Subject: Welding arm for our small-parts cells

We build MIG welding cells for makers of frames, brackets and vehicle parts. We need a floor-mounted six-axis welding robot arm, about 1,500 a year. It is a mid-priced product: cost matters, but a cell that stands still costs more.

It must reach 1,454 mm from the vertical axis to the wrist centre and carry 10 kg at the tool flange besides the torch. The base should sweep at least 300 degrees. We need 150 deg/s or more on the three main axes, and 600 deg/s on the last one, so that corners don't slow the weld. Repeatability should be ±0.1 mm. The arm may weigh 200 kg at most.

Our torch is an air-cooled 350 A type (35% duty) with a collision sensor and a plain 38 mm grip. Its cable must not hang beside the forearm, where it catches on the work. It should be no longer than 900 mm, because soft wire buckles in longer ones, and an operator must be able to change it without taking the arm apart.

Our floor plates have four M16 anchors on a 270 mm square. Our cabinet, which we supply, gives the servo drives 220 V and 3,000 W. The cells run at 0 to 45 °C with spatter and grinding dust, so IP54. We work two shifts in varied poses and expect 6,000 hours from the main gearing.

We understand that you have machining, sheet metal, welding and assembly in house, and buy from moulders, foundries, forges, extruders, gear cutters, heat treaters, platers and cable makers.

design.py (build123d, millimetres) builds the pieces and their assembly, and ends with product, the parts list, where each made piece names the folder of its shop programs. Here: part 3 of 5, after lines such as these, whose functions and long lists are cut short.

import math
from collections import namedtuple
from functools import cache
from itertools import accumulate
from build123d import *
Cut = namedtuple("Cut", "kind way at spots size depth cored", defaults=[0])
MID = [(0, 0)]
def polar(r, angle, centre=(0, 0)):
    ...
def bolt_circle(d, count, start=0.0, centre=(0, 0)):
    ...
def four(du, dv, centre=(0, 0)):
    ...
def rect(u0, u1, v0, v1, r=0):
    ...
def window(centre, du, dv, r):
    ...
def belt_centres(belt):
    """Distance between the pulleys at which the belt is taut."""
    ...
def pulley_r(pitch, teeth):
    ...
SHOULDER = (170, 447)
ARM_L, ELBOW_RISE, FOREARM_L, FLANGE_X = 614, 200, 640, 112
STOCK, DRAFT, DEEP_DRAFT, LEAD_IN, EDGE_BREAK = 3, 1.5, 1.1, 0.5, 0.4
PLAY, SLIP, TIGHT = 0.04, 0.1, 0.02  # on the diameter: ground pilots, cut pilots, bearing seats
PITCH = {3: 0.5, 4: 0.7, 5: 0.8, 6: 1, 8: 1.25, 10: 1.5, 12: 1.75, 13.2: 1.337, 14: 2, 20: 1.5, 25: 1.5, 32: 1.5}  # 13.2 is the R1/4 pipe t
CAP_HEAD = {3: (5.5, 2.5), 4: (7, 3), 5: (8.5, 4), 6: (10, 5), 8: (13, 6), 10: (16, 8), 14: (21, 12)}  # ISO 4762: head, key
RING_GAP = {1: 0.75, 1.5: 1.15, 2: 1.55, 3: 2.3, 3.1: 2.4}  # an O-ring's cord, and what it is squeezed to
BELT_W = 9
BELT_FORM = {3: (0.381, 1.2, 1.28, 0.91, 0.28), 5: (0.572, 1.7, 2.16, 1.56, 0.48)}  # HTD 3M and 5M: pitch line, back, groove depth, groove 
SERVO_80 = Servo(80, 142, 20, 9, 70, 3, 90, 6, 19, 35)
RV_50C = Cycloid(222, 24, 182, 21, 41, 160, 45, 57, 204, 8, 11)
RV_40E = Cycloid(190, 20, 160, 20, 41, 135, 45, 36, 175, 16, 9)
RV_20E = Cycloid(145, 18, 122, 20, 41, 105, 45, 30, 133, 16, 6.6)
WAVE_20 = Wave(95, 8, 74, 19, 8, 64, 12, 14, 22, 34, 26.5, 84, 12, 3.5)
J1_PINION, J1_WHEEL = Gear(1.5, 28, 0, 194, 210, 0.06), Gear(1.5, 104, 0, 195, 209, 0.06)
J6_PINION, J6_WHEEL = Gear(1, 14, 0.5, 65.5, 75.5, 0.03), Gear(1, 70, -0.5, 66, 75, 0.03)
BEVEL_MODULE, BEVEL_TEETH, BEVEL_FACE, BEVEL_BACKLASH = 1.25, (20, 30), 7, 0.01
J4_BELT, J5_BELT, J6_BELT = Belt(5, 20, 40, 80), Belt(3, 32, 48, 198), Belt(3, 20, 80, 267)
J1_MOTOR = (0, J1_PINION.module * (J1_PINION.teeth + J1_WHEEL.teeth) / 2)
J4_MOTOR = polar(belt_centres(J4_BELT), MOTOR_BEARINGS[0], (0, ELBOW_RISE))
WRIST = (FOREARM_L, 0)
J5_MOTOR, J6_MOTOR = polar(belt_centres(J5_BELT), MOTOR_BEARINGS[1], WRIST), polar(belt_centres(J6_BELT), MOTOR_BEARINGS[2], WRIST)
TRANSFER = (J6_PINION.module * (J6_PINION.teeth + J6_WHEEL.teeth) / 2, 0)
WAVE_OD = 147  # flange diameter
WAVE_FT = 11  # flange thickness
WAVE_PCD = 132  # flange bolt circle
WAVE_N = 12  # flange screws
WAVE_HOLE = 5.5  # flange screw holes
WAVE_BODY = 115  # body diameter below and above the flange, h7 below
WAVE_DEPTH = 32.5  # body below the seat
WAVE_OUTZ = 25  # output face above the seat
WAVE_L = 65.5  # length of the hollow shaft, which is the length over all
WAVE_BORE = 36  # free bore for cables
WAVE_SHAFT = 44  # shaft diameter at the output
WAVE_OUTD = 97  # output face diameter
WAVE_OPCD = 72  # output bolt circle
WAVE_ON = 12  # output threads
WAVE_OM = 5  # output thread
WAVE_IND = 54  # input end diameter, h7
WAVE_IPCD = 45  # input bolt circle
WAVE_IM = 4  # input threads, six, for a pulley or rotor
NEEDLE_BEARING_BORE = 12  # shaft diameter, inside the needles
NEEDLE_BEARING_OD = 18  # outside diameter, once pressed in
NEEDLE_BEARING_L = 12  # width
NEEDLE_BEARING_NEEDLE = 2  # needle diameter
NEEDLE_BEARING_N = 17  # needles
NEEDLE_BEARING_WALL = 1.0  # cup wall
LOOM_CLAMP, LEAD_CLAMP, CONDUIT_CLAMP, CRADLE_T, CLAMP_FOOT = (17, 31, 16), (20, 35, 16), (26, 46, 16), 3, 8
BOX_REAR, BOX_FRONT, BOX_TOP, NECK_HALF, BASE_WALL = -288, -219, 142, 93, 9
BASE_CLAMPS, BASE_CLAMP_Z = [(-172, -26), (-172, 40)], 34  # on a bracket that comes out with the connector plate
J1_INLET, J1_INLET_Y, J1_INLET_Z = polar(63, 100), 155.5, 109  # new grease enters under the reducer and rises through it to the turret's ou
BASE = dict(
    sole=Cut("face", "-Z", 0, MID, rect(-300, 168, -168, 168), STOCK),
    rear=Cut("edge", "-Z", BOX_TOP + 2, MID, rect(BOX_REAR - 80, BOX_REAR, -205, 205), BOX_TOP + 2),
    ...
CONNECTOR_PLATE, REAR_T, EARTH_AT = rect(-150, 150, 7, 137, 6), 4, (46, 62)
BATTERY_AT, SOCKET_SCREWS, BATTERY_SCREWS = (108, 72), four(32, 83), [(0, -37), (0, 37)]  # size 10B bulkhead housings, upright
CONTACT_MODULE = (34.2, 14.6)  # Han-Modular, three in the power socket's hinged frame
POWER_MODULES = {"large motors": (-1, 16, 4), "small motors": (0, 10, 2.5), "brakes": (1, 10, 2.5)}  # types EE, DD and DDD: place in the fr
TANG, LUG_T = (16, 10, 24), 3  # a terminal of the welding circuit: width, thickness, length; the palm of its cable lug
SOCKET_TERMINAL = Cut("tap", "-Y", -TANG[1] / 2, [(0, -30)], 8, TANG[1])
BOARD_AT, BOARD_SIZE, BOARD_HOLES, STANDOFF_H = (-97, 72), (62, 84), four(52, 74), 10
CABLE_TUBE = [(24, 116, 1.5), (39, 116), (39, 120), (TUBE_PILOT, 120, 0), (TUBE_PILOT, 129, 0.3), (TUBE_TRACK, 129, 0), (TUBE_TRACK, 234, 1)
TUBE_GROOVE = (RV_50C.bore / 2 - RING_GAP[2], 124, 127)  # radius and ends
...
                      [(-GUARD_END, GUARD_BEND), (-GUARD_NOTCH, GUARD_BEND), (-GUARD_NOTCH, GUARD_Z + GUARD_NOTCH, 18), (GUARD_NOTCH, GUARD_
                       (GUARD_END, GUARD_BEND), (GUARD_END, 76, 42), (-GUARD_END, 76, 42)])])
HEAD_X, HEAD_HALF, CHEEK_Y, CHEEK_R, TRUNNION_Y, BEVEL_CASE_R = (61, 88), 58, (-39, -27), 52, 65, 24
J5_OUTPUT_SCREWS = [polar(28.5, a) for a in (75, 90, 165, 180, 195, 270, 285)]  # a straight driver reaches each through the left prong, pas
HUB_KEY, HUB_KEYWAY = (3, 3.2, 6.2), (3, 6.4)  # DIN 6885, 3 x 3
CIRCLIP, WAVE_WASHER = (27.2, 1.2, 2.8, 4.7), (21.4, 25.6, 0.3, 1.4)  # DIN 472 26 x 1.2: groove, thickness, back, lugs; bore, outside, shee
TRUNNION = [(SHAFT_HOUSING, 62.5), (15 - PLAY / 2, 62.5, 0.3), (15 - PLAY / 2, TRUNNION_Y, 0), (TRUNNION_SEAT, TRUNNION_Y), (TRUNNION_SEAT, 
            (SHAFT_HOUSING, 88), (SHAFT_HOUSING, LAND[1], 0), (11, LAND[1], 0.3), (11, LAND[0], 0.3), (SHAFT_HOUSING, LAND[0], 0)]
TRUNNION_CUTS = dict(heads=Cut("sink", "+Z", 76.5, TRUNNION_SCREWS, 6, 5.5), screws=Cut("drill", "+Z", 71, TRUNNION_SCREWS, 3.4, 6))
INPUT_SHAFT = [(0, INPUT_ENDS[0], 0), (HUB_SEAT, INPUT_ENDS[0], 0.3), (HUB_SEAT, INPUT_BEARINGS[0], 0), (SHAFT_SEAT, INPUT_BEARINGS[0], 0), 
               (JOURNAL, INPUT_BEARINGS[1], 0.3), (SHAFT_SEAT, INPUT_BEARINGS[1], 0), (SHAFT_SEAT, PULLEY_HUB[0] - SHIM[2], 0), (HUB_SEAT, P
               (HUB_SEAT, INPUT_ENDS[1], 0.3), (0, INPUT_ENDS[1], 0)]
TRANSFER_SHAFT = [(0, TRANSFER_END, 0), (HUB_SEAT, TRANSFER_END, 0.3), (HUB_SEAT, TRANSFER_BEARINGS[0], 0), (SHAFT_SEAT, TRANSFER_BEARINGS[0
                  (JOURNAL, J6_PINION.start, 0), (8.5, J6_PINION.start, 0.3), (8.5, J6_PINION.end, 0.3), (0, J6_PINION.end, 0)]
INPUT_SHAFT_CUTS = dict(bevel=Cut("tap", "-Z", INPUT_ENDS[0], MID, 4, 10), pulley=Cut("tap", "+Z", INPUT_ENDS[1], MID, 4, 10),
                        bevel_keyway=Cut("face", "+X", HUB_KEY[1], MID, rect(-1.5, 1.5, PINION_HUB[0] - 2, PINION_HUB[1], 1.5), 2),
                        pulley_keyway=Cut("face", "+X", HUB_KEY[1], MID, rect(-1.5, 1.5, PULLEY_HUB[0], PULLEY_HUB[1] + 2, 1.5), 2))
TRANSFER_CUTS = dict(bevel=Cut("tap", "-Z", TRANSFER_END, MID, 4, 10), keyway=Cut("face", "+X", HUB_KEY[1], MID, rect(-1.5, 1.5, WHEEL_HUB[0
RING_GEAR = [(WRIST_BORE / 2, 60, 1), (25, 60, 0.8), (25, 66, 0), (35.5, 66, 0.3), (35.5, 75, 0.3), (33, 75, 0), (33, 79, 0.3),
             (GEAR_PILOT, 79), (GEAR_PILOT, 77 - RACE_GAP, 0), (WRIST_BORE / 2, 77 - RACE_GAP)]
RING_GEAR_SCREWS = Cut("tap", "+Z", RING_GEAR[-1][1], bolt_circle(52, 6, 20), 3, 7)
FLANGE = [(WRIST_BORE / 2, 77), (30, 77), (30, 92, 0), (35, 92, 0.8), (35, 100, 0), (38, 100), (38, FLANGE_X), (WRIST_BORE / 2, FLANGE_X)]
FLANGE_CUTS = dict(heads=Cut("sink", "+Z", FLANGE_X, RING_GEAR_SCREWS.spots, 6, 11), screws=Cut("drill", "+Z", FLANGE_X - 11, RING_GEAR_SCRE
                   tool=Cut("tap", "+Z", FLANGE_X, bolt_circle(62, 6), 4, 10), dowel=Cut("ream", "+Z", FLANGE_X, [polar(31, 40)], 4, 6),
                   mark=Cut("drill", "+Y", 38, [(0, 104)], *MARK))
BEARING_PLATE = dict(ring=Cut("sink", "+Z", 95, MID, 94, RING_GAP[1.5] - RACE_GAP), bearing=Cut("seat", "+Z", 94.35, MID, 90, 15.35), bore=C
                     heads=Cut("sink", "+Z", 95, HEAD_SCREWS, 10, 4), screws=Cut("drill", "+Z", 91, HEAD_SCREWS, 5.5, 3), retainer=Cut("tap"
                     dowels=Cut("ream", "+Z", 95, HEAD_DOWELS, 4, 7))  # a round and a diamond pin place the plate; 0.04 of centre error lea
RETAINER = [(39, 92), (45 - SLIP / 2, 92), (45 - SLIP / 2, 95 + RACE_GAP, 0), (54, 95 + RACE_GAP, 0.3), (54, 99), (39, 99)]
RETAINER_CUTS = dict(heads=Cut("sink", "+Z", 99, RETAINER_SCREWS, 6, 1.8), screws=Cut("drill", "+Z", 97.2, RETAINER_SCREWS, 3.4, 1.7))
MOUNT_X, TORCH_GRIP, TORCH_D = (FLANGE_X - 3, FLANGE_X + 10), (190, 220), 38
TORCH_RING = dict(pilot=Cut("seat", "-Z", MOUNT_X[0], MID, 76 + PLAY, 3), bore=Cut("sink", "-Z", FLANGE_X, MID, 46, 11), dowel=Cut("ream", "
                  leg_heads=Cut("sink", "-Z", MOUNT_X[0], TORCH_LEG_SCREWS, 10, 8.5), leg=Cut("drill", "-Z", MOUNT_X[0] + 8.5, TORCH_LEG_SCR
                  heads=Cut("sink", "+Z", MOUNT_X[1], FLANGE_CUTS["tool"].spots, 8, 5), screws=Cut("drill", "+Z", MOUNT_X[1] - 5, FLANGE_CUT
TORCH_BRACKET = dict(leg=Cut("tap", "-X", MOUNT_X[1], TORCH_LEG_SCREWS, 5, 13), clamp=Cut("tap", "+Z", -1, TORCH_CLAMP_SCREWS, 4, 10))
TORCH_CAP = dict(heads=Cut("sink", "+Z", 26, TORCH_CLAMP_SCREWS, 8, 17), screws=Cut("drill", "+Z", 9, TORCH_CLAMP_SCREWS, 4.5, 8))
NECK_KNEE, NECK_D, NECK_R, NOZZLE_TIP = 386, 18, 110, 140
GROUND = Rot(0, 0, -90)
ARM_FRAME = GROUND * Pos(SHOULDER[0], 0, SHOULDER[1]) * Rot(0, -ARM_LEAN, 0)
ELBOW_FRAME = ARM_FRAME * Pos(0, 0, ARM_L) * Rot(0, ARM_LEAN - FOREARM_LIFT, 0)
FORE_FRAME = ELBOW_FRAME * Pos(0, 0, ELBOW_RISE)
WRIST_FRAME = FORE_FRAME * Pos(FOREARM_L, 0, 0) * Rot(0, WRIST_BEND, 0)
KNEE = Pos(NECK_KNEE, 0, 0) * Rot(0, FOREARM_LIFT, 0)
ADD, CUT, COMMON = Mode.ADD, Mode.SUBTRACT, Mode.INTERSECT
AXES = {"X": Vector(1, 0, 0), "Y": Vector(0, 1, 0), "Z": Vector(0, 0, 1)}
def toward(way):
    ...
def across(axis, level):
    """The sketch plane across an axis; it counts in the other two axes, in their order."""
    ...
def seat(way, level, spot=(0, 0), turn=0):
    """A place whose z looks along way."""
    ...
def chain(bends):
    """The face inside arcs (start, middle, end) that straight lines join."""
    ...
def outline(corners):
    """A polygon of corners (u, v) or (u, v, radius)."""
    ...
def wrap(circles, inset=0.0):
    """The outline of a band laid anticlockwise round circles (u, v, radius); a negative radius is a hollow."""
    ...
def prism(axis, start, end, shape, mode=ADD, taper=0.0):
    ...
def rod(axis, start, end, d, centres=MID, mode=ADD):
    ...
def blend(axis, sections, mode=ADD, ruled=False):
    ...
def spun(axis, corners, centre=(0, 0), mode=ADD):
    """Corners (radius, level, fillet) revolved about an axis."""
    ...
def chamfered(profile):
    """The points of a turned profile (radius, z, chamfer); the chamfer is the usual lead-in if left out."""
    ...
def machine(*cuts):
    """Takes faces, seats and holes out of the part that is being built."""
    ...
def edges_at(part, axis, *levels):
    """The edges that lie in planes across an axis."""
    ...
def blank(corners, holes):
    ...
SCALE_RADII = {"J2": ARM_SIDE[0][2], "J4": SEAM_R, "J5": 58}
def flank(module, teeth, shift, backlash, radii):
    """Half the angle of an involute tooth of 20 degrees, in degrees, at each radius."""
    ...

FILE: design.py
def hob(gear):
    """Cuts the gaps; a tooth lies on +x."""  # the flanks are hobbed to size and lapped after hardening, as the shop has no gear grinder
    pitch_r = gear.module * (gear.teeth / 2 + gear.shift)
    root, tip = pitch_r - 1.25 * gear.module, pitch_r + 1.1 * gear.module
    foot = max(root + 0.2, gear.module * gear.teeth / 2 * math.cos(math.radians(20)))
    radii = (root, foot, (foot + tip) / 2, tip)
    a, b = ([Vector(polar(r, side * (180 / gear.teeth - half))) for r, half in zip(radii, flank(*gear[:3], gear.backlash, radii))] for side in (-1, 1))
    gap = chain([(a[0],) * 3, tuple(a[1:]), (Vector(tip + 1, 0),) * 3, tuple(b[:0:-1]), (b[0],) * 3])
    extrude([Pos(0, 0, gear.start) * Rot(0, 0, (k + 0.5) * 360 / gear.teeth) * gap for k in range(gear.teeth)], gear.end - gear.start, AXES["Z"], mode=CUT)


def turned(profile, *cuts, gear=None, keyway=None, groove=None):
    with BuildPart() as piece:
        spun("Z", chamfered(profile))
        machine(*cuts)
        if groove:
            spun("Z", rect(groove[0], max(c[0] for c in profile) + 1, *groove[1:]), mode=CUT)
        if gear:
            hob(gear)
        if keyway:
            prism("Z", min(c[1] for c in profile), max(c[1] for c in profile), rect(0, keyway[1], -keyway[0] / 2, keyway[0] / 2), CUT)
    return piece.part


def make_cable_tube():
    return turned(CABLE_TUBE, TUBE_SCREWS, groove=TUBE_GROOVE)


def make_tube_liner():
    return turned(TUBE_LINER)


def make_centre_gear():
    return turned(CENTRE_GEAR, *CENTRE_GEAR_CUTS.values(), gear=J1_WHEEL)


def make_waist_pinion():
    return turned(PINION, gear=J1_PINION, keyway=PINION_KEY)


def make_roll_shaft():
    return turned(ROLL_SHAFT, *ROLL_SHAFT_CUTS.values(), groove=ROLL_NECK)


def make_liner_tube():
    return turned(LINER)


def make_liner_nose():
    return turned(LINER_NOSE)


def toothed(pitch, teeth):
    """The rim of an HTD pulley: round grooves that flare into the tip radii; a tooth lies on +x."""
    r, (depth, groove, tip) = pulley_r(pitch, teeth), BELT_FORM[pitch][2:]
    flare = math.degrees(1.03 * (groove + tip) / (r - tip))
    return wrap([circle for k in range(teeth) for a in [(k + 0.5) * 360 / teeth] for circle in
                 ((*polar(r - tip, a - flare), tip), (*polar(r - depth + groove, a), -groove), (*polar(r - tip, a + flare), tip))])


def pulley(belt, profile, *cuts, keyway=None):
    wheel_blank, levels = turned(profile, *cuts, keyway=keyway), [c[1] for c in profile]
    with BuildPart() as wheel:
        add(wheel_blank)
        prism("Z", min(levels) - 1, max(levels) + 1, toothed(belt.pitch, belt.large), COMMON)
    return wheel.part


def rolled_over(wheel_blank, flange, face):
    """A pulley with the edges of its two seats rolled over the flanges."""
    r, middle = flange[0] / 2, (flange[2] + FLANGE_SEAT) / 2
    with BuildPart() as wheel:
        add(wheel_blank)
        for z, side in zip(face, (-1, 1)):
            spun("Z", [(r, z + side * flange[2]), (r + FLANGE_LIP, z + side * flange[2]), (r, z + side * middle)])
            spun("Z", [(r, z + side * middle), (r, z + side * FLANGE_SEAT), (r - FLANGE_LIP, z + side * FLANGE_SEAT)], mode=CUT)
    return wheel.part


def make_j4_pulley():
    return pulley(J4_BELT, J4_PULLEY, J4_PULLEY_SCREWS)


def make_j5_pulley():
    return rolled_over(pulley(J5_BELT, J5_PULLEY, J5_PULLEY_SCREWS), J5_FLANGE, J5_FACE)


def make_j6_pulley():
    return rolled_over(pulley(J6_BELT, J6_PULLEY, keyway=HUB_KEYWAY), J6_FLANGE, J6_FACE)


def make_trunnion():
    return turned(TRUNNION, *TRUNNION_CUTS.values())


def make_input_shaft():
    return turned(INPUT_SHAFT, *INPUT_SHAFT_CUTS.values())


def make_transfer_shaft():
    return turned(TRANSFER_SHAFT, *TRANSFER_CUTS.values(), gear=J6_PINION)


def make_stop_pin():
    return turned(STOP_PIN, STOP_PIN_TAP)


def make_ring_gear():
    return turned(RING_GEAR, RING_GEAR_SCREWS, gear=J6_WHEEL)


def make_tool_flange():
    return turned(FLANGE, *FLANGE_CUTS.values())


def make_retaining_ring():
    return turned(RETAINER, *RETAINER_CUTS.values())


HEAD_OUTLINE, PLATE_SPIGOT, PLATE_X = rect(-HEAD_HALF, HEAD_HALF, -HEAD_HALF, HEAD_HALF, 14), 103.7, (76, 95)
RING_OUTLINE = [(0, 0, 41), (-9, -38, 8), (9, -38, 8)]
LEG_Z, LEG_HALF = (-44, -32), 16
SADDLE = [(-30, -1), (-30, -15), (-LEG_HALF, -28, 12), (-LEG_HALF, LEG_Z[0]), (LEG_HALF, LEG_Z[0]), (LEG_HALF, -28, 12), (30, -15), (30, -1)]
CAP_OUTLINE = [(-30, 1), (30, 1), (30, 15), (14, 26), (-14, 26), (-30, 15)]


def make_bearing_plate():
    with BuildPart() as plate:
        prism("Z", HEAD_X[1], PLATE_X[1], HEAD_OUTLINE)
        rod("Z", PLATE_X[0], HEAD_X[1], PLATE_SPIGOT)
        machine(*BEARING_PLATE.values())
    return plate.part


def make_torch_ring():
    with BuildPart() as ring:
        prism("Z", *MOUNT_X, wrap(RING_OUTLINE))
        machine(*TORCH_RING.values())
    return ring.part


def make_torch_bracket():
    with BuildPart() as bracket:
        prism("X", *TORCH_GRIP, SADDLE)
        prism("X", MOUNT_X[1], TORCH_GRIP[0], rect(-LEG_HALF, LEG_HALF, *LEG_Z))
        rod("X", *TORCH_GRIP, TORCH_D, mode=CUT)
        machine(*TORCH_BRACKET.values())
    return bracket.part


def make_torch_cap():
    with BuildPart() as cap:
        prism("X", *TORCH_GRIP, CAP_OUTLINE)
        rod("X", *TORCH_GRIP, TORCH_D, mode=CUT)
        machine(*TORCH_CAP.values())
    return cap.part


# ---- Bought units
def hexagon(flats):
    return bolt_circle(flats / math.cos(math.radians(30)), 6)


def shaft_key(servo):
    """Width, inner and outer radius, and the ends of the DIN 6885 key on a motor's shaft."""
    width, ends = {11: 4, 14: 5}.get(servo.shaft, 6), (-17, -7) if servo.frame == 60 else (3 - servo.shaft_l, -servo.pilot_h - 9)
    return width, (servo.shaft - width - 1) / 2, (servo.shaft + width - 1) / 2, *ends


def motor_sockets(servo, side=1):
    """Mouth and way out of the power socket and of the encoder socket."""
    half = servo.frame / 2
    if servo.frame == 60:
        return [((half + x, side * y, servo.length + 8), (0, 0, -1)) for x, y in ((9.5, 8), (6.5, -10))]
    if servo is SERVO_80:
        return [((half + 40, -4 * side, z), (0, side, 0)) for z in (70, 106)]
    return [((half + 16, -10 * side, z), (0, side, 0)) for z in (78, 122)]


def servo_case(servo, side=1):
    """Flange face on z = 0, shaft toward -z; stator, brake and encoder lie one behind the other."""
    half, ears = servo.frame / 2, bolt_circle(servo.pcd, 4, 45)
    notch = ears[0][0] - servo.screw - 0.5
    with BuildPart() as case:
        prism("Z", servo.flange, servo.length, rect(-half, half, -half, half))
        for turn in range(0, 360, 90):
            prism("Z", servo.flange, servo.length, Rot(0, 0, turn) * outline([(notch, notch, servo.screw), (half + 1, notch - 2), (half + 1, half + 1), (notch - 2, half + 1)]), CUT)
            for v in (-0.42 * half, 0.42 * half) if servo.frame == 130 else ():
                prism("Z", servo.flange + 6, servo.length, Rot(0, 0, turn) * outline(rect(half - 4, half + 1, v - 3.5, v + 3.5)), CUT)
        prism("Z", 0, servo.flange, rect(-half, half, -half, half, 0.28 * half))
        for spot in four(servo.frame - 12, 72) if servo.frame == 130 else ():  # heads of the tie bolts
            rod("Z", servo.length, servo.length + 6, 10, [spot])
            prism("Z", servo.length + 3, servo.length + 6, Pos(*spot) * outline(hexagon(5)), CUT)
        spun("Z", [(0, -servo.pilot_h), (servo.pilot / 2 - PLAY / 2, -servo.pilot_h), (servo.pilot / 2 - PLAY / 2, 1), (0, 1)])
        spun("Z", [(0, servo.length), (0.66 * half + 4, servo.length), (0.66 * half + 2, servo.length + servo.cap, 5), (0, servo.length + servo.cap)])
        for (x, y, z), _ in motor_sockets(servo, side):
            if servo.frame == 60:
                prism("Z", z, z + 9, wrap([(half - 12, y, x - half - 1), (x, y, x - half - 1)]))
            else:
                prism("Y", y, y - side * 22, [(half - 14, z - 16), (x + 16, z - 16, 15), (x + 16, z + 16, 15), (half - 14, z + 16)])
        spun("Z", [(r and r + 0.5, z + lift) for (r, z), lift in zip(rotor_profile(servo), (-1, -1, -1, -1, 1, 1, -1, -1, 1, 1, -1, -1, 1, 1))], mode=CUT)
        machine(Cut("drill", "+Z", servo.flange, ears, servo.screw * 1.125, servo.flange))
    return case.part


def rotor_profile(servo):
    """From the shaft's shoulder: magnet drum, brake disc, encoder disc."""
    journal, drum, length = servo.shaft / 2 + 2, 0.28 * servo.frame, servo.length
    steps = [(0.15 * length, drum), (0.7 * length, journal), (0.85 * length, drum), (0.9 * length, journal), (length + 5, 0.7 * drum), (length + 7, 0)]
    profile = [(0, -servo.pilot_h - 3), (journal, -servo.pilot_h - 3)]
    for z, r in steps:
        profile += [(profile[-1][0], z), (r, z)]
    return profile


def servo_rotor(servo):
    with BuildPart() as rotor:
        spun("Z", rotor_profile(servo))
        spun("Z", chamfered([(0, 0, 0), (servo.shaft / 2 - 0.01, 0, 0), (servo.shaft / 2 - 0.01, -servo.shaft_l), (0, -servo.shaft_l, 0)]))
        width, inner, outer, start, end = shaft_key(servo)
        prism("X", inner, outer, rect(-width / 2, width / 2, start, end, width / 2), CUT)
        if servo.frame > 60:
            machine(Cut("tap", "-Z", -servo.shaft_l, MID, 6, 16))
    return rotor.part


def parallel_key(width, inner, outer, start, end):
    with BuildPart() as key:
        prism("X", inner, outer, rect(-width / 2, width / 2, start, end, width / 2))
    return key.part


def reducer_case(unit):
    """The flange seats on z = 0, and the output looks toward +z; the spigot has the groove for an O-ring."""
    r, inner = unit.body / 2 - PLAY / 2, unit.output / 2 + 0.05
    return turned([(inner, -unit.spigot), (r, -unit.spigot), (r, 0, 0), (unit.od / 2, 0), (unit.od / 2, unit.flange), (r, unit.flange, 0), (r, unit.nose), (inner, unit.nose),
                   (inner, unit.flange, 0), (inner - 6, unit.flange - 4, 0), (inner - 6, 4, 0), (inner, 0, 0)],
                  Cut("drill", "+Z", unit.flange, bolt_circle(unit.pcd, unit.count, 22.5), unit.hole, unit.flange), groove=(unit.body / 2 - RING_GAP[3], CASE_RING - 2, CASE_RING + 2))


def reducer_carrier(unit, *cuts):
    r = unit.output / 2 - PLAY / 2
    return turned([(unit.bore / 2, 1 - unit.spigot), (r, 1 - unit.spigot), (r, 0, 0), (r - 6, 4, 0), (r - 6, unit.flange - 4, 0), (r, unit.flange, 0), (r, unit.output_z), (unit.bore / 2, unit.output_z)], *cuts)


J1_CARRIER = [Cut("tap", "+Z", RV_50C.output_z, BASE["bolts"].spots, 10, 22), Cut("tap", "+Z", RV_50C.output_z, TUBE_SCREWS.spots, 4, 10), Cut("sink", "-Z", 1 - RV_50C.spigot, MID, 78, 22),
              Cut("drill", "+Z", RV_50C.output_z, [(J1_INLET[0], -J1_INLET[1])], 8, RV_50C.output_z + RV_50C.spigot)]  # the grease's way past cranks and discs is one bore
J2_CARRIER = [Cut("tap", "+Z", RV_40E.output_z, J2_BOLTS, 14, 26), Cut("ream", "+Z", RV_40E.output_z, ARM["j2_dowel"].spots, 10, 12)]
J3_CARRIER = [Cut("tap", "+Z", RV_20E.output_z, J3_BOLTS, 10, 21), Cut("ream", "+Z", RV_20E.output_z, [(u, v - ARM_L) for u, v in ARM["j3_dowel"].spots], 8, 10)]
J1_INPUT, J1_INPUT_TAPS = [(29, 165), (38, 165), (38, 186, 0), (50, 186), (50, 195), (31 - PLAY / 2, 195, 0), (31 - PLAY / 2, 199), (29, 199)], Cut("tap", "+Z", 195, CENTRE_GEAR_CUTS["screws"].spots, 5, 9)
DRAW_BOLT_GRIP, CASE_RING = 33, -6


def input_gear(unit, servo, reach):
    """The reducer's own input gear, bored for the motor and drawn in the motor's frame."""
    width, _, outer, _, _ = shaft_key(servo)
    shoulder, tip, r = -servo.pilot_h - 3, -servo.shaft_l, unit.bore / 2 - 1
    with BuildPart() as gear:
        spun("Z", chamfered([(servo.shaft / 2, shoulder), (r, shoulder), (r, tip - 14), (10.5, tip - 20, 0), (10.5, -reach), (5.5, -reach), (5.5, tip - DRAW_BOLT_GRIP, 0),
                             (3.3, tip - DRAW_BOLT_GRIP, 0), (3.3, tip - 1, 0), (servo.shaft / 2, tip - 1, 0)]))
        prism("Z", tip, shoulder, rect(0, outer + 0.3, -width / 2, width / 2), CUT)
    return gear.part


def make_wave_housing():
    up = (Align.CENTER, Align.CENTER, Align.MIN)
    with BuildPart() as case:
        with Locations((0, 0, -WAVE_DEPTH)):
            Cylinder(WAVE_BODY / 2, WAVE_DEPTH + WAVE_OUTZ - 1, align=up)
        chamfer(case.edges().filter_by(GeomType.CIRCLE), 0.8)
        Cylinder(WAVE_OD / 2, WAVE_FT, align=up)
        with Locations((0, 0, WAVE_FT)):
            with PolarLocations(WAVE_PCD / 2, WAVE_N):
                Hole(WAVE_HOLE / 2, WAVE_FT)
        with BuildSketch(Plane.XY.offset(0.2 * WAVE_DEPTH - WAVE_DEPTH)):  # joint of the input cover
            Circle(WAVE_BODY / 2 + 1)
            Circle(WAVE_BODY / 2 - 0.4, mode=Mode.SUBTRACT)
        extrude(amount=0.5, mode=Mode.SUBTRACT)
        with Locations((0, 0, -WAVE_DEPTH)):
            with PolarLocations(0.43 * WAVE_BODY, 6, start_angle=30):  # sunk screws of the cover
                Cylinder(0.035 * WAVE_BODY, 4, mode=Mode.SUBTRACT)
        with Locations((0, 0, 2)):  # the output turns in here, on its rollers
            Cylinder(WAVE_OUTD / 2 + 0.45, WAVE_OUTZ, align=up, mode=Mode.SUBTRACT)
        Hole(WAVE_SHAFT / 2 + 0.45)
    return case.part


def make_wave_output():
    with BuildPart() as disc:
        with Locations((0, 0, 2.3)):
            Cylinder(WAVE_OUTD / 2, WAVE_OUTZ - 2.3, align=(Align.CENTER, Align.CENTER, Align.MIN))
        chamfer(disc.edges().filter_by(GeomType.CIRCLE), 0.5)
        with Locations((0, 0, WAVE_OUTZ)):
            with PolarLocations(WAVE_OPCD / 2, WAVE_ON):
                Hole(WAVE_OM / 2, 1.5 * WAVE_OM)
            Cylinder(WAVE_SHAFT / 2 + 2.5, 2, mode=Mode.SUBTRACT)  # seat of the shaft's seal
        Hole(WAVE_SHAFT / 2 + 0.45)
    return disc.part


def make_wave_input_shaft():
    low, up = WAVE_OUTZ + 1 - WAVE_L, (Align.CENTER, Align.CENTER, Align.MIN)
    with BuildPart() as shaft:
        with Locations((0, 0, low)):
            Cylinder(WAVE_SHAFT / 2, WAVE_L, align=up)
            Cylinder(WAVE_IND / 2, -WAVE_DEPTH - 0.4 - low, align=up)
        with Locations((0, 0, low)):
            with PolarLocations(WAVE_IPCD / 2, 6):
                Cylinder(WAVE_IM / 2, 9, mode=Mode.SUBTRACT)
        Hole(WAVE_BORE / 2)
        chamfer(shaft.faces().sort_by(Axis.Z)[-1].edges(), 0.5)
    return shaft.part


def flat_wave_housing(unit):
    """The flange seats on z = 0, and the output looks toward +z."""
    r, inner = unit.body / 2 - PLAY / 2, unit.output / 2 + 0.45
    return turned([(unit.shaft / 2 + 0.45, -unit.depth), (r, -unit.depth), (r, -unit.flange, 0), (unit.od / 2, -unit.flange), (unit.od / 2, 0), (r, 0, 0), (r, unit.nose), (inner, unit.nose),
                   (inner, 2 - unit.flange, 0), (unit.shaft / 2 + 0.45, 2 - unit.flange, 0)], Cut("drill", "+Z", 0, bolt_circle(unit.pcd, unit.count), unit.hole, unit.flange))


def flat_wave_output(unit, taps):
    inner, r, back = unit.shaft / 2 + 0.45, unit.output / 2 - PLAY / 2, 2.3 - unit.flange
    return turned([(inner, back), (r, back), (r, unit.output_z), (inner, unit.output_z)], taps)


def flat_wave_generator(unit, taps):
    return turned([(unit.bore / 2, -unit.hub_z), (unit.hub / 2, -unit.hub_z), (unit.hub / 2, -unit.depth - 0.4), (unit.shaft / 2, -unit.depth - 0.4, 0), (unit.shaft / 2, unit.output_z - 1),
                   (unit.bore / 2, unit.output_z - 1)], taps)


J4_OUTPUT, J4_HUB = Cut("tap", "+Z", WAVE_OUTZ, ROLL_SHAFT_CUTS["output"].spots, 5, 7.5), Cut("tap", "-Z", WAVE_OUTZ + 1 - WAVE_L, J4_PULLEY_SCREWS.spots, 4, 4.5)
J5_OUTPUT, J5_HUB = Cut("tap", "+Z", WAVE_20.output_z, J5_OUTPUT_SCREWS, 4, 12), Cut("tap", "-Z", -WAVE_20.hub_z, J5_PULLEY_SCREWS.spots, 3, 5)


def hub_screw(servo):
    """The thread beyond the slit of a motor pulley's hub."""
    return Cut("tap", "+Y", -0.5, [(-servo.shaft / 2 - CLAMP_SCREW_AT[0], -CLAMP_SCREW_AT[1])], 4, 10)


def motor_pulley(belt, servo):
    """A flanged stock pulley with a keyed clamp hub, which stops on the shaft's shoulder; drawn in the motor's frame."""
    r, face, (wall, start, end), tap = pulley_r(belt.pitch, belt.small), BELT_FACE / 2, CLAMP_HUB, hub_screw(servo)
    width, _, outer, key_end, _ = shaft_key(servo)
    with BuildPart() as pulley:
        prism("Z", -BELT_LINE - face, -BELT_LINE + face, toothed(belt.pitch, belt.small))
        for side in (-1, 1):
            rod("Z", -BELT_LINE + side * face, -BELT_LINE + side * (face + PULLEY_FLANGE_T), 2 * r + 4)
        rod("Z", -BELT_LINE + face + PULLEY_FLANGE_T, -start, servo.shaft + 2 * wall)
        prism("Z", key_end - 1, 0, rect(0, outer + 0.3, -width / 2, width / 2), CUT)
        prism("Z", -end, 0, rect(-20, 0, tap.at, -tap.at), CUT)
        prism("Z", -end - 1, -end, rect(-20, 0, -20, 20), CUT)
        machine(Cut("ream", "+Z", -start, MID, servo.shaft, 30), Cut("sink", "+Y", 16, tap.spots, 7.5, 16 - CLAMP_GRIP), Cut("drill", "+Y", CLAMP_GRIP, tap.spots, 4.5, CLAMP_GRIP), tap)
    return pulley.part


def timing_belt(belt):  # its teeth are left off
    wheels = [(0, 0, pulley_r(belt.pitch, belt.large)), (belt_centres(belt), 0, pulley_r(belt.pitch, belt.small))]
    with BuildPart() as band:
        prism("Z", -BELT_W / 2, BELT_W / 2, wrap(wheels, -BELT_FORM[belt.pitch][1]))
        prism("Z", -BELT_W / 2, BELT_W / 2, wrap(wheels), CUT)
    return band.part


def bevel_gear(teeth, mate, toe, heel, hub):
    """A straight bevel gear with a keyed bore; the cone's apex is the origin, and a tooth lies on +x."""
    m = BEVEL_MODULE
    cone, slant = math.atan2(teeth, mate), m * math.hypot(teeth, mate) / 2
    back, small, root = slant * math.tan(cone), 1 - BEVEL_FACE / slant, -1.25 * m
    heights = [m * h for h in (-1.6, -0.9, -0.5, 0, 0.5, 1)]
    half = [polar(back + h, a) for h, a in zip(heights, flank(m, 2 * back / m, 0, BEVEL_BACKLASH, [back + h for h in heights]))]
    rim = lambda h, f=1.0: (f * (slant * math.sin(cone) + h * math.cos(cone)), f * (slant * math.cos(cone) - h * math.sin(cone)))
    ends = [Wire.make_polygon([(rim(u - back, f)[0], v * f, rim(u - back, f)[1]) for u, v in half + [(u, -v) for u, v in half[::-1]]]) for f in (small + 0.005, 0.995)]
    with BuildPart() as gear:
        spun("Z", [(5, toe), (rim(root, small)[0] - 0.6, toe), rim(root, small), rim(root), (rim(root)[0] - 0.4, heel), (7.8, heel), (7.8, hub), (5, hub)])
        add([Rot(0, 0, 360 * k / teeth) * Solid.make_loft(ends, ruled=True) for k in range(teeth)])
        prism("Z", 0, hub, rect(0, HUB_KEYWAY[1], -HUB_KEYWAY[0] / 2, HUB_KEYWAY[0] / 2), CUT)
    return gear.part


def make_needle_bearing_cup():
    with BuildPart() as cup:
        Cylinder(NEEDLE_BEARING_OD / 2, NEEDLE_BEARING_L)
        fillet(cup.edges().filter_by(GeomType.CIRCLE), 0.8 * NEEDLE_BEARING_WALL)  # drawn and rolled over
        Cylinder(NEEDLE_BEARING_OD / 2 - NEEDLE_BEARING_WALL, NEEDLE_BEARING_L - 2 * NEEDLE_BEARING_WALL, mode=Mode.SUBTRACT)
        Cylinder(NEEDLE_BEARING_BORE / 2 + 0.2 * NEEDLE_BEARING_NEEDLE, NEEDLE_BEARING_L, mode=Mode.SUBTRACT)  # the lips keep the cage in
    return Pos(0, 0, NEEDLE_BEARING_L / 2) * cup.part


def make_needle_bearing_needles():
    middle, room = (NEEDLE_BEARING_BORE + NEEDLE_BEARING_NEEDLE) / 2, NEEDLE_BEARING_L - 2 * NEEDLE_BEARING_WALL
    with BuildPart() as needles:
        Cylinder(middle + 0.25 * NEEDLE_BEARING_NEEDLE, room - 0.2)  # the cage
        Cylinder(middle - 0.2 * NEEDLE_BEARING_NEEDLE, room, mode=Mode.SUBTRACT)
        with PolarLocations(middle, NEEDLE_BEARING_N):
            Cylinder(NEEDLE_BEARING_NEEDLE / 2 - 0.01, room - 0.4 * NEEDLE_BEARING_NEEDLE - 0.6)
    return Pos(0, 0, NEEDLE_BEARING_L / 2) * needles.part


def make_circlip():
    groove, t, back, lug = CIRCLIP
    eyes = [polar(groove / 2 - lug / 2 - 0.3, a) for a in (-115, -65)]
    with BuildPart() as clip:
        rod("Z", 0, t, groove)
        rod("Z", 0, t, groove - 1.6 * back, [(0, -0.2 * back)], CUT)
        prism("Z", 0, t, rect(-3.5, 3.5, -groove, 0), CUT)
        rod("Z", 0, t, lug - 0.6, eyes)
        rod("Z", 0, t, 2, eyes, CUT)
    return clip.part


def make_wave_washer():
    """Three waves, drawn as fitted: pressed from 2.4 to 1.4."""
    bore, od, t, height = WAVE_WASHER
    edges = [Edge.make_spline([(*polar(d / 2, a), (height - t) / 2 * (1 + math.cos(math.radians(3 * a)))) for a in range(0, 360, 10)], periodic=True) for d in (bore, od)]
    with BuildPart() as washer:
        extrude(Face.make_surface_from_curves(*edges), t, (0, 0, 1))
    return washer.part


def sleeve(bore, od, width):
    return turned([(r, z, 0.2) for r, z in ((bore / 2, 0), (od / 2, 0), (od / 2, width), (bore / 2, width))])


def inner_ring(bore, od, width):
    plain = sleeve(bore, bore + 0.36 * (od - bore), width)
    with BuildPart() as race:
        add(plain)
        with Locations((0, 0, width / 2)):
            Torus((bore + od) / 4, (od - bore) / 8 + 0.03, mode=CUT)
    return race.part


def outer_ring(bore, od, width):
    """With the rolling elements, drawn as one ring in the inner raceway, and the shields, which stand back from the faces."""
    inner, lip = bore / 2 + 0.18 * (od - bore) + 0.03, od / 2 - 0.18 * (od - bore)
    with BuildPart() as race:
        spun("Z", chamfered([(inner, 0.4, 0), (lip, 0.4, 0), (lip, 0, 0), (od / 2, 0, 0.2), (od / 2, width, 0.2), (lip, width, 0), (lip, width - 0.4, 0), (inner, width - 0.4, 0)]))
        with Locations((0, 0, width / 2)):
            Torus((bore + od) / 4, (od - bore) / 8)
    return race.part


def lip_seal(bore, od, width):
    """The air side lies on z = 0."""
    r, wall = bore / 2, (od - bore) / 8
    with BuildPart() as seal:
        spun("Z", [(r + wall / 2, 0), (od / 2, 0), (od / 2, width), (od / 2 - wall, width), (od / 2 - wall, wall), (r + 1.6 * wall, wall), (r + 1.2 * wall, 0.8 * width), (r, 0.8 * width), (r, 0.6 * width)])
    return seal.part


def cord_ring(bore, cord):
    with BuildPart() as rubber:
        Torus((bore + cord) / 2, cord / 2)
    return rubber.part

@cache
def screw(standard, d, length):
    head, key = CAP_HEAD[d]
    with BuildPart() as piece:
        spun("Z", chamfered([(0, 0, 0), (d / 2, 0, 0), (d / 2, -length, 0.4), (0, -length, 0)]))
        if standard == "ISO4762":
            spun("Z", chamfered([(0, 0, 0), (head / 2, 0, 0), (head / 2, d, d / 10), (0, d, 0)]))
            prism("Z", 0.45 * d, d, hexagon(key), CUT)
        elif standard == "ISO7380":
            spun("Z", [(0, 0), (0.95 * d, 0), (0.95 * d, 0.1 * d), (0.75 * d, 0.38 * d), (0.42 * d, 0.55 * d), (0, 0.55 * d)])
            prism("Z", 0.15 * d, d, hexagon(0.6 * d), CUT)
        else:
            prism("Z", -0.5 * d, 0, hexagon(d / 2), CUT)
    return piece.part


def pin(d, length):
    return turned([(0, 0, 0), (d / 2, 0), (d / 2, length), (0, length, 0)])


def diamond_pin(d, length):
    """Its lower half is the shank, p6, which is pressed in; its upper half, f7, is relieved along x, and locates along y only."""
    shank, head = (d + TIGHT) / 2, (d - TIGHT) / 2
    with BuildPart() as dowel:
        add(turned([(0, 0, 0), (shank, 0), (shank, length / 2 - LEAD_IN, 0), (head, length / 2 - LEAD_IN, 0), (head, length), (0, length, 0)]))
        for side in (-1, 1):
            prism("Z", length / 2, length, [(side * u * d, v * d) for u, v in ((0.35, 0), (0.05, 0.6), (0.7, 0.6), (0.7, -0.6), (0.05, -0.6))], CUT)
    return dowel.part


def fitting(thread, length, bore, flats, height):
    """A gland or bulkhead fitting: thread under z = 0, hexagon and cap above."""
    with BuildPart() as body:
        rod("Z", -length, 0, thread)
        prism("Z", 0, 5, hexagon(flats))
        spun("Z", [(0, 5), (flats / 2 - 0.5, 5), (flats / 2 - 0.5, height, min(4, (flats - bore) / 2 - 1)), (0, height)])
        rod("Z", -length, height, bore, mode=CUT)
    return body.part


def lock_nut(thread, flats):
    with BuildPart() as nut:
        prism("Z", 0, 5, hexagon(flats))
        Hole(thread / 2)
    return nut.part


def grommet(bore, hole, length):
    """The rubber is a little larger than its hole."""
    return turned([(bore / 2, -length, 0), (hole / 2 + 0.3, -length), (hole / 2 + 0.3, 0, 0), (hole / 2 + 2, 0, 0), (hole / 2 + 2, 2), (bore / 2, 2, 0)])


def make_stop_buffer():
    with BuildPart() as buffer:
        spun("Z", [(0, -12), (BUFFER_TAP.size / 2, -12), (BUFFER_TAP.size / 2, 0), (BUFFER[0] / 2, 0), (BUFFER[0] / 2, BUFFER[1], 3), (0, BUFFER[1])])
    return buffer.part


def make_edge_trim():
    """On the guard's front edge, where the torch cable rises as the wrist bends."""
    with BuildPart() as trim:
        prism("Y", -34, 34, rect(-8, 2, -GUARD.t - 1.5, 1.5, 1.5))
        prism("Y", -34, 34, rect(-8, 0, -GUARD.t, 0), CUT)
    return trim.part


def make_grease_plug():
    with BuildPart() as plug:
        rod("Z", -9, 0, 13.2)
        prism("Z", -5, 0, hexagon(7), CUT)
    return plug.part


def make_standoff():
    with BuildPart() as post:
        prism("Z", 0, STANDOFF_H, hexagon(5.5))
        rod("Z", -REAR_T, 0, 3)
        rod("Z", STANDOFF_H - 7, STANDOFF_H, 3, mode=CUT)
    return post.part


def make_heavy_duty_socket():
    """With its two locking levers shut."""
    with BuildPart() as socket:
        for side in (-1, 1):
            prism("X", -28.5, 28.5, wrap([(side * 18, 15, 6), (side * 50, 40, 5)]))
        prism("Z", 0, 50, four(51, 90), CUT)
        rod("X", -27, 27, 7, [(-18, 15), (18, 15)])
        prism("Z", 0, 4, blank(window((0, 0), 43, 93, 4), [(*s, 4.5) for s in SOCKET_SCREWS]))
        prism("Z", 4, 28, window((0, 0), 43, 73, 5))
        prism("Z", -16, 0, window((0, 0), 33, 64, 3))
        prism("Z", 14, 28, window((0, 0), 36, 66, 3), CUT)
    return socket.part


def make_power_socket():
    """The same housing, with three contact modules in a hinged frame."""
    with BuildPart() as socket:
        add(make_heavy_duty_socket())
        for place, _, _ in POWER_MODULES.values():
            prism("Z", 14, 24, window((0, place * CONTACT_MODULE[1]), CONTACT_MODULE[0], CONTACT_MODULE[1] - 1, 1))
    return socket.part


def make_welding_socket():
    body = fitting(20, 16, 13, 28, 20)
    with BuildPart() as socket:
        add(body)
        rod("Z", -16, -10, 14)
        prism("Z", -16, -16 - TANG[2], window((0, 0), *TANG[:2], 1))
        machine(SOCKET_TERMINAL)
    return socket.part


def make_battery_box():
    with BuildPart() as box:
        prism("Z", 0, 4, blank(window((0, 0), 42, 84, 4), [(*s, 4.5) for s in BATTERY_SCREWS]))
        prism("Z", -18, 8, window((0, 0), 36, 58, 3))
    return box.part


def clamp_cradle(bore, span, width):
    """The cable runs along y."""
    with BuildPart() as cradle:
        prism("Z", 0, CRADLE_T, blank(four(span + 12, width), [(s * span / 2, 0, 5.5) for s in (-1, 1)]))
        prism("Z", CRADLE_T, CRADLE_T + 0.25 * bore, four(bore - 0.4, width))
        rod("Y", -width, width, bore, [(0, CRADLE_T + bore / 2)], CUT)
    return cradle.part


def saddle_clamp(bore, span, width):
    """The open strap, which its two screws draw down over the bundle onto the cradle."""
    r, top = bore / 2 + 2.5, CRADLE_T + bore + 2.5
    with BuildPart() as clamp:
        prism("Y", -width / 2, width / 2, [(-span / 2 - 6, CRADLE_T), (span / 2 + 6, CRADLE_T), (span / 2 + 6, CLAMP_FOOT, 1), (r, CLAMP_FOOT), (r, top, r - 1), (-r, top, r - 1), (-r, CLAMP_FOOT), (-span / 2 - 6, CLAMP_FOOT, 1)])
        prism("Y", -width, width, wrap([(0, 0, bore / 2), (0, CRADLE_T + bore / 2, bore / 2)]), CUT)
        machine(Cut("drill", "+Z", CLAMP_FOOT, [(-span / 2, 0), (span / 2, 0)], 5.5, CLAMP_FOOT))
    return clamp.part


FEEDER_Z, FEEDER_X, FEEDER_HALF = FEEDER_SHELF + INSULATOR_T - ELBOW_RISE, (-234, -86), 30
FEEDER_TAPS, FEEDER_OUTLET = Cut("tap", "-Z", FEEDER_Z, FEEDER_SCREWS, 6, 17), -34
OUTLET_TAPS, KNOB_TAP = Cut("tap", "+X", FEEDER_X[1], four(32, 52), 5, 15), Cut("tap", "+Z", 64, [(-170, -8)], 8, 18)
PIN_SEAT, POWER_PIN_L, GAS_PORT, CONTROL_PORT, SENSOR_PORT = Cut("ream", "+X", FEEDER_OUTLET, MID, 14, 29), 22, (-70, -21), (-70, 24), 29
PIN_CLAMP, PIN_CLAMP_GRIP = Cut("tap", "+Y", -0.75, [(FEEDER_OUTLET - 8, -11.5)], 5, 12), 5.5  # a sunk screw draws the slit nose shut on the power pin
OUTLET_TERMINAL, TERMINAL_WASHER = Cut("tap", "-Y", -35, [(-70, 0)], 8, 14), (8.4, 18, 2)  # the lug lies flat between two lips


def make_wire_feeder():
    with BuildPart() as feeder:
        prism("Y", -FEEDER_HALF, FEEDER_HALF, [(FEEDER_X[0], FEEDER_Z, 28), (FEEDER_X[1], FEEDER_Z, 6), (FEEDER_X[1], 52, 8), (-170, 66, 20), (FEEDER_X[0], 52, 10)])
        fillet(edges_at(feeder, "Y", -FEEDER_HALF, FEEDER_HALF), 3)
        gear_case = [(-256, 4, 46), (-192, -36, 22), (-146, 50, 8), (-234, 90, 5)]
        prism("Y", -64, -FEEDER_HALF + 4, gear_case)
        blend("Y", [(-64, [(-252, 8, 46), (-196, -30, 20), (-154, 51, 8), (-232, 87, 5)]), (-102, [(-249, 18, 46), (-203, -22, 14), (-170, 54, 8), (-228, 85, 5)])])
        rod("Y", -FEEDER_HALF - 6, 0, 34, [(-118, -14), (-118, 26)])
        rod("Y", -FEEDER_HALF - 7, -FEEDER_HALF - 2, 8, [(-118, -14), (-118, 26)], CUT)
        rod("Y", -103, -98, 6, [(-223, 74), (-181, 50), (-204, -4), (-235, 24)], CUT)
        rod("Y", -FEEDER_HALF - 1, -FEEDER_HALF + 3, 6, [(-96, 44), (-140, 50), (-96, 6), (-96, -34), (-150, -32)], CUT)
        rod("Y", -80, -60, 8, [(-157, 38), (-175, 4), (-194, -22)], CUT)
        for x, z in ((-143, 68), (-120, 64), (-98, 60)):  # screws of the pressure arms
            rod("Z", z - 12, z, 10, [(x, -21)])
            prism("Z", z - 3, z, Pos(x, -21) * outline(hexagon(5)), CUT)
        rod("X", FEEDER_X[0] - 18, FEEDER_X[0], 20)
        rod("X", FEEDER_X[0] - 18, FEEDER_X[1], 3, mode=CUT)
        machine(FEEDER_TAPS, OUTLET_TAPS, Cut("sink", "+Z", KNOB_TAP.at + 3, KNOB_TAP.spots, 16, 3), KNOB_TAP)
    return feeder.part


def make_feeder_outlet():
    """A brass block in an insulating shell."""
    (x, z), pad = OUTLET_TERMINAL.spots[0], OUTLET_TERMINAL.at
    with BuildPart() as outlet:
        prism("X", FEEDER_X[1], FEEDER_OUTLET - 20, rect(-24, 24, -34, 36, 6))
        rod("X", FEEDER_OUTLET - 20, FEEDER_OUTLET, 44)
        rod("X", FEEDER_X[1], FEEDER_OUTLET, 3, mode=CUT)
        rod("Y", -24, 2, 4, [GAS_PORT], CUT)
        rod("Z", GAS_PORT[1], 0, 2.8, [(GAS_PORT[0], 0)], CUT)
        prism("X", x - 11, x + 11, rect(pad - 2, -24, z - 12, z + 12))
        prism("X", x - 11, x + 11, rect(pad - 2, pad, z - 10, z + 10), CUT)
        prism("X", FEEDER_OUTLET - 16, FEEDER_OUTLET, rect(PIN_CLAMP.at, -PIN_CLAMP.at, -24, 16), CUT)
        prism("X", FEEDER_OUTLET - 17, FEEDER_OUTLET - 16, rect(PIN_CLAMP.at, 24, -24, 16), CUT)
        machine(Cut("drill", "-X", FEEDER_X[1], OUTLET_TAPS.spots, 5.5, 32), PIN_SEAT, PIN_CLAMP, OUTLET_TERMINAL,
                Cut("drill", "+Y", 22, PIN_CLAMP.spots, 5.5, 22), Cut("sink", "+Y", 22, PIN_CLAMP.spots, 9, 22 - PIN_CLAMP.at - PIN_CLAMP_GRIP))
    return outlet.part


def make_power_pin():
    """Pin and boot pass the wrist and the liner, so the torch cable is changed from the front."""
    r, length = PIN_SEAT.size / 2, PIN_SEAT.depth - 1
    return turned([(1.5, -length, 0), (r, -length, 1), (r, 0, 0), (12, 0), (12, POWER_PIN_L, 1.5), (1.5, POWER_PIN_L, 0)])


def make_terminal_cap():
    """It is pushed onto the screw's head, and covers pad, lug and barrel; the lug's face is z = 0, and the cable leaves toward +x."""
    head, skirt = LUG_T + TERMINAL_WASHER[2], OUTLET_TERMINAL.at + 24
    with BuildPart() as cap:
        prism("Z", skirt, head + 10, rect(-14, 32, -14.5, 14.5, 3))
        fillet(edges_at(cap, "Z", head + 10), 2)
        prism("Z", skirt, head + 8, rect(-12, 30, -12.5, 12.5), CUT)
        prism("X", 29, 33, rect(-10, 10, skirt - 10, head + 8, 6), CUT)
        rod("Z", head + 2, head + 8, 17)
        rod("Z", head + 2, head + 8, CAP_HEAD[8][0] - 0.4, mode=CUT)
    return cap.part


def make_feeder_knob():
    with BuildPart() as knob:
        spun("Z", [(0, -14), (4, -14), (4, 0), (6, 0), (6, 8), (17, 8, 2), (17, 22, 4), (0, 22)])
    return knob.part


def torch_section(*steps):  # the insulation between the live core and the shell is left off
    """A length of the torch round its liner: (radius, x) in turn."""
    with BuildPart() as section:
        spun("X", [(2.5, steps[0][1]), *steps, (2.5, steps[-1][1])])
    return section.part


SWIVEL_JOURNAL = [(8, 146), (8, 156), (11, 156), (11, 162)]  # the cable's end turns in the plug, which passes current, gas and the sensor's pair, so that J6 doesn't twist the cable


def make_torch_swivel():
    return torch_section((19, 126, 2), (19, 146), *SWIVEL_JOURNAL)


def make_torch_cable_plug():
    with BuildPart() as plug:
        add(torch_section((17, 146.1), (17, 169)))
        spun("X", [(0, 146), *[(r + PLAY, x + lift * PLAY) for (r, x), lift in zip(SWIVEL_JOURNAL, (0, -1, -1, 1))], (0, SWIVEL_JOURNAL[-1][1] + PLAY)], mode=CUT)
    return plug.part


def make_torch_body():
    with BuildPart() as body:
        add(torch_section((17, 169), (17, 180), (16, 181), (16, 183), (TORCH_D / 2, 184), (TORCH_D / 2, TORCH_GRIP[1]), (21.5, TORCH_GRIP[1]), (21.5, 246)))
        for x, r, d, angle in ((175, 17, 9, 50), (238, 21.5, 5, 75)):  # sunk screws
            with Locations(Rot(angle, 0, 0) * Pos(x, 0, r)):
                Cylinder(d / 2, 6, mode=CUT)
    return body.part


def make_collision_sensor():
    with BuildPart() as sensor:
        add(torch_section((29, 246, 2), (29, 279, 2)))
        rod("X", 246, 279, 60, bolt_circle(110, 5, 18), CUT)
    return sensor.part


def make_neck_clamp():
    with BuildPart() as clamp:
        prism("X", 324, 350, wrap([(0, 0, 19), (-9, -23, 4), (9, -23, 4)]))
        rod("X", 324, 350, 5, mode=CUT)
        rod("Y", -20, -9, 6, [(330, -19), (344, -19)], CUT)
    return clamp.part


def make_torch_neck():
    with BuildPart() as neck:
        with BuildLine():
            FilletPolyline((350, 0, 0), KNEE.position, (KNEE * Pos(49, 0, 0)).position, radius=NECK_R)
        with BuildSketch(across("X", 350)):
            Circle(NECK_D / 2)
            Circle(2.5, mode=CUT)
        sweep()
    return neck.part


def make_contact_tip():
    """The gas leaves its holder by a cross hole, into the nozzle."""
    with BuildPart() as tip:
        spun("X", [(2.5, 95), (4.5, 95), (4.5, 128), (3.3, NOZZLE_TIP - 2), (0.7, NOZZLE_TIP - 2), (0.7, 112), (2.5, 110)])
        rod("Y", -5, 5, 3, [(105, 0)], CUT)
    return tip.part


def make_gas_nozzle():
    with BuildPart() as nozzle:
        spun("X", [(8, 75), (10, 75), (10, 101), (9.6, 102), (10, 103), (9.2, NOZZLE_TIP), (7.6, NOZZLE_TIP), (8, 101)])
    return nozzle.part


# ---- Parts list: placing a piece enters it with its body
PIECES, BODIES, COPIES, SCREW_WAYS = {}, {}, {}, {}
LINKS = {"base": GROUND, "turret": GROUND, "lower arm": ARM_FRAME, "elbow": ELBOW_FRAME, "forearm": FORE_FRAME, "wrist": WRIST_FRAME, "flange": WRIST_FRAME,
         "J1 input": GROUND, "J1 rotor": GROUND, "J2 rotor": GROUND, "J3 rotor": ELBOW_FRAME, "J4 input": ELBOW_FRAME, "J4 rotor": ELBOW_FRAME,
         "J5 input": FORE_FRAME, "J5 rotor": FORE_FRAME, "J6 transfer": WRIST_FRAME, "J6 input": WRIST_FRAME, "J6 rotor": FORE_FRAME}
BLUE, DARK = "#0f66e0 paint", "#4a4a4a paint"


def fit(name, entry, body, shape, *places):
    PIECES[name], placed = entry, []
    for place in places or [Location()]:
        copy = f"{name}-{len(COPIES.setdefault(name, [])) + 1}"
        COPIES[name].append(copy)
        BODIES.setdefault(body, []).append(copy)
        placed.append(LINKS[body] * place * shape)
    return placed


def made(name, material, finish, body, shape, *places, **more):
    return fit(name, {"folder": name.lower().replace(" ", "_"), "material": material, "finish": finish, **more}, body, shape, *places)


def unit(sold_as, finish, grams, *threads, material="steel"):
    return {"bought": sold_as, "finish": finish, "material": material, "grams": grams, **({"threads": sum(threads, [])} if threads else {})}


def thread(male, d, start, end, pitch=None):
    return [{"male": male, "d": d, "pitch": pitch or PITCH[d], "from": list(start), "to": list(end)}]


def stud(d, length, pitch=None):
    return thread(True, d, (0, 0, 0), (0, 0, -length), pitch)


def tapped(*cuts):
    mouths = [(cut, seat(cut.way, cut.at, spot).position) for cut in cuts if cut.kind == "tap" for spot in cut.spots]
    return [thread(False, cut.size, at, at - toward(cut.way) * cut.depth)[0] for cut, at in mouths]


def on(cut, grip=0.0, place=Location()):
    """Places over the holes of a cut, grip above their mouths."""
    return [place * seat(cut.way, cut.at, spot) * Pos(0, 0, grip) for spot in cut.spots]


def screws(name, size, body, places, reach=4):
    standard, d, length = size.replace(" M", " ").replace("x", " ").split()
    SCREW_WAYS[name] = list((LINKS[body] * places[0]).z_axis.direction), int(length) + reach
    return fit(name, {"bought": size, "finish": "blackened steel"}, body, screw(standard, int(d), int(length)), *places)


def ring(name, sold_as, sizes, body, *places):
    shape = (inner_ring if "inner" in name else outer_ring)(*sizes)
    return fit(name, unit(sold_as, "ground steel", round(shape.volume * 0.0058, 1), material="bearing steel"), body, shape, *places)


def seal(name, sizes, body, place):
    shape = lip_seal(*sizes)
    return fit(name, unit("rotary shaft seal {} x {} x {}, type A, nbr".format(*sizes), "black rubber", round(shape.volume * 0.003, 1), material="rubber NBR"), body, shape, place)


def o_ring(name, bore, cord, body, *places):
    return fit(name, {"bought": f"ORING {bore:g}x{cord:g}", "finish": "black rubber", "material": "rubber NBR"}, body, cord_ring(bore, cord), *places)


def face_ring(name, cord, body, *cuts, place=Location()):
    """O-rings on the floors of counterbores, whose walls back them; the cord of 3.1 is the G series of JIS B 2401."""
    bore = cuts[0].size - (5.6 if cord == 3.1 else 2 * cord)
    return o_ring(name, bore, cord, body, *[on(cut, RING_GAP[cord] / 2 - cut.depth, place)[0] for cut in cuts])


def washers(name, kind, sizes, body, *places):
    shape = sleeve(*sizes)
    return fit(name, unit("{} {:g} x {:g} x {:g}".format(kind, *sizes), "blackened steel", round(shape.volume * 0.00785, 1)), body, shape, *places)


def at(frame, x=0.0, y=0.0, z=0.0):
    return [round(v, 3) for v in (frame * Pos(x, y, z)).position]


def way(frame, x, y, z):
    return [round(v, 6) for v in ((frame * Pos(x, y, z)).position - frame.position).normalized()]


# Where the units sit on their links
REAR_IN, REAR_OUT = seat("+X", BOX_REAR), lambda spot: seat("-X", BOX_REAR - REAR_T, spot)
BOARD_SEAT = REAR_IN * Pos(*BOARD_AT, STANDOFF_H)
J1_SEAT, J2_SEAT, J3_SEAT = seat("-Z", TURRET_Z), seat("-Y", BOSS_Y[0], SHOULDER), seat("-Y", ELBOW_FACE)
J4_SEAT, J5_SEAT = seat("+X", WAVE_SEAT - WAVE_FT, ROLL), seat("+Y", FOREARM["wave_pilot"].at, WRIST)
M1, M2, M3 = seat("+Z", J1_MOTOR_Z, J1_MOTOR, 180), seat("+Y", BOSS_Y[1], SHOULDER, 180), seat("+Y", J3_MOTOR_Y, turn=90)
M4, M5, M6 = seat("+X", EAR_X + MOTOR_PLATE_T, J4_MOTOR, -90), seat("+Y", -MOTOR_WALL, J5_MOTOR, 180), seat("-Y", MOTOR_WALL, J6_MOTOR)
J1_MESH = Rot(0, 0, 180 / J1_PINION.teeth)
ALONG_X, ALONG_Y, TRANSFER_AXIS = seat("+X", 0), seat("+Y", 0), seat("+X", 0, TRANSFER, 180 / J6_PINION.teeth)
J4_HUB_SEAT, J5_HUB_SEAT = J4_SEAT * seat("-Z", J4_HUB.at), J5_SEAT * seat("-Z", -WAVE_20.hub_z)
INPUT_AXIS = seat("+Y", 0, turn=180 / BEVEL_TEETH[0] - 180 / J6_PINION.teeth * BEVEL_TEETH[1] / BEVEL_TEETH[0])
GLAND_SEAT, LEAD_SEAT = on(TURRET["gland"])[0], seat("-Y", TAIL_Y[0] - PLATE_T, LEAD_GLAND)
HOSE_SEAT = seat("+Z", HOLDER_TOP, HOSE_AT)
BASE_HOLDS, TURRET_HOLDS = [seat("+Z", BASE_CLAMP_Z, c, 90) for c in BASE_CLAMPS], [seat("+Z", TURRET_CLAMP_Z, c, 90) for c in TURRET_CLAMPS]
LEAD_HOLDS, CONDUIT_HOLDS = ([seat("-Y", y, (x, z)) for x, y, z in pads] for pads in (LEAD_PADS, CONDUIT_PADS))
ELBOW_HOLD, LEAD_BRACKET_SEAT, TERMINAL_SEAT = seat("+Z", LEAD_SHELF, ELBOW_CLAMP), seat("+Y", FEEDER_WEB), on(OUTLET_TERMINAL, 0, Pos(0, *ROLL))[0]
LEAN = math.tan(math.radians(DEEP_DRAFT))
ARM_FLANK = wrap(ARM_SIDE, -ARM_SWELL).edges().filter_by(GeomType.LINE).sort_by(Axis.Y)[-1]  # the straight piece under the upper hub


def on_rim(centre, y, angle, r, lean, along=0):
    """A scale's place on a drafted wall round an axis along y; its ticks look toward +y."""
    return Pos(centre[0], y, centre[1]) * Rot(0, angle, 0) * Pos(r, 0, along) * Rot(0, 0, lean) * Rot(0, 90, 180)


J2_SCALE = on_rim((0, 0), -92, J2_ZERO, ARM_SIDE[0][2] + ARM_SWELL + (ARM_PARTING + 92) * LEAN, DEEP_DRAFT)
J3_SCALE = on_rim((0, ARM_L), -131, math.degrees(math.asin(abs((ARM_FLANK % 0).X))), ARM_SIDE[3][2] + ARM_SWELL + (ARM_PARTING + 131) * LEAN, DEEP_DRAFT, -28)
J4_SCALE, J6_SCALE = seat("-Z", ELBOW_RISE - SEAM_R, (SEAM_X - 6.5, 0), 90), seat("+Z", HEAD_HALF, (HEAD_X[1] - 6.5, 0), 90)
J5_SCALE = on_rim(WRIST, 7 - FORK_HALF, 14.5, SCALE_RADII["J5"] + 7 * LEAN, -DEEP_DRAFT)

# The shafts of the J1 to J3 motors stand in grease, so each motor comes with a lip seal in its flange
BIG_MOTOR = "AC servo motor 130 frame, IP65, 220 V 1.5 kW, 4.8 N m, 3000 rpm (4500 at most), with oil-tight shaft, 24 V brake 8 N m and 17 bit absolute encoder"
SHOULDER_MOTOR = "AC servo motor 130 frame, IP65, 220 V 2 kW, 6.4 N m, 3000 rpm (4500 at most), with oil-tight shaft, 24 V brake 8 N m and 17 bit absolute encoder"
MID_MOTOR = "AC servo motor 80 frame, IP65, 220 V 750 W, 2.4 N m, 3000 rpm (4500 at most), with oil-tight shaft, 24 V brake 3.2 N m and 17 bit absolute encoder"
ROLL_MOTOR = "AC servo motor 60 frame, IP65, 220 V 400 W, 1.27 N m, 3000 rpm (6000 at most), with 24 V brake 1.3 N m and 17 bit absolute encoder"
SMALL_MOTOR = "AC servo motor 60 frame, IP65, 220 V 200 W, 0.64 N m, 3000 rpm (6000 at most), with 24 V brake 1.3 N m and 17 bit absolute encoder"
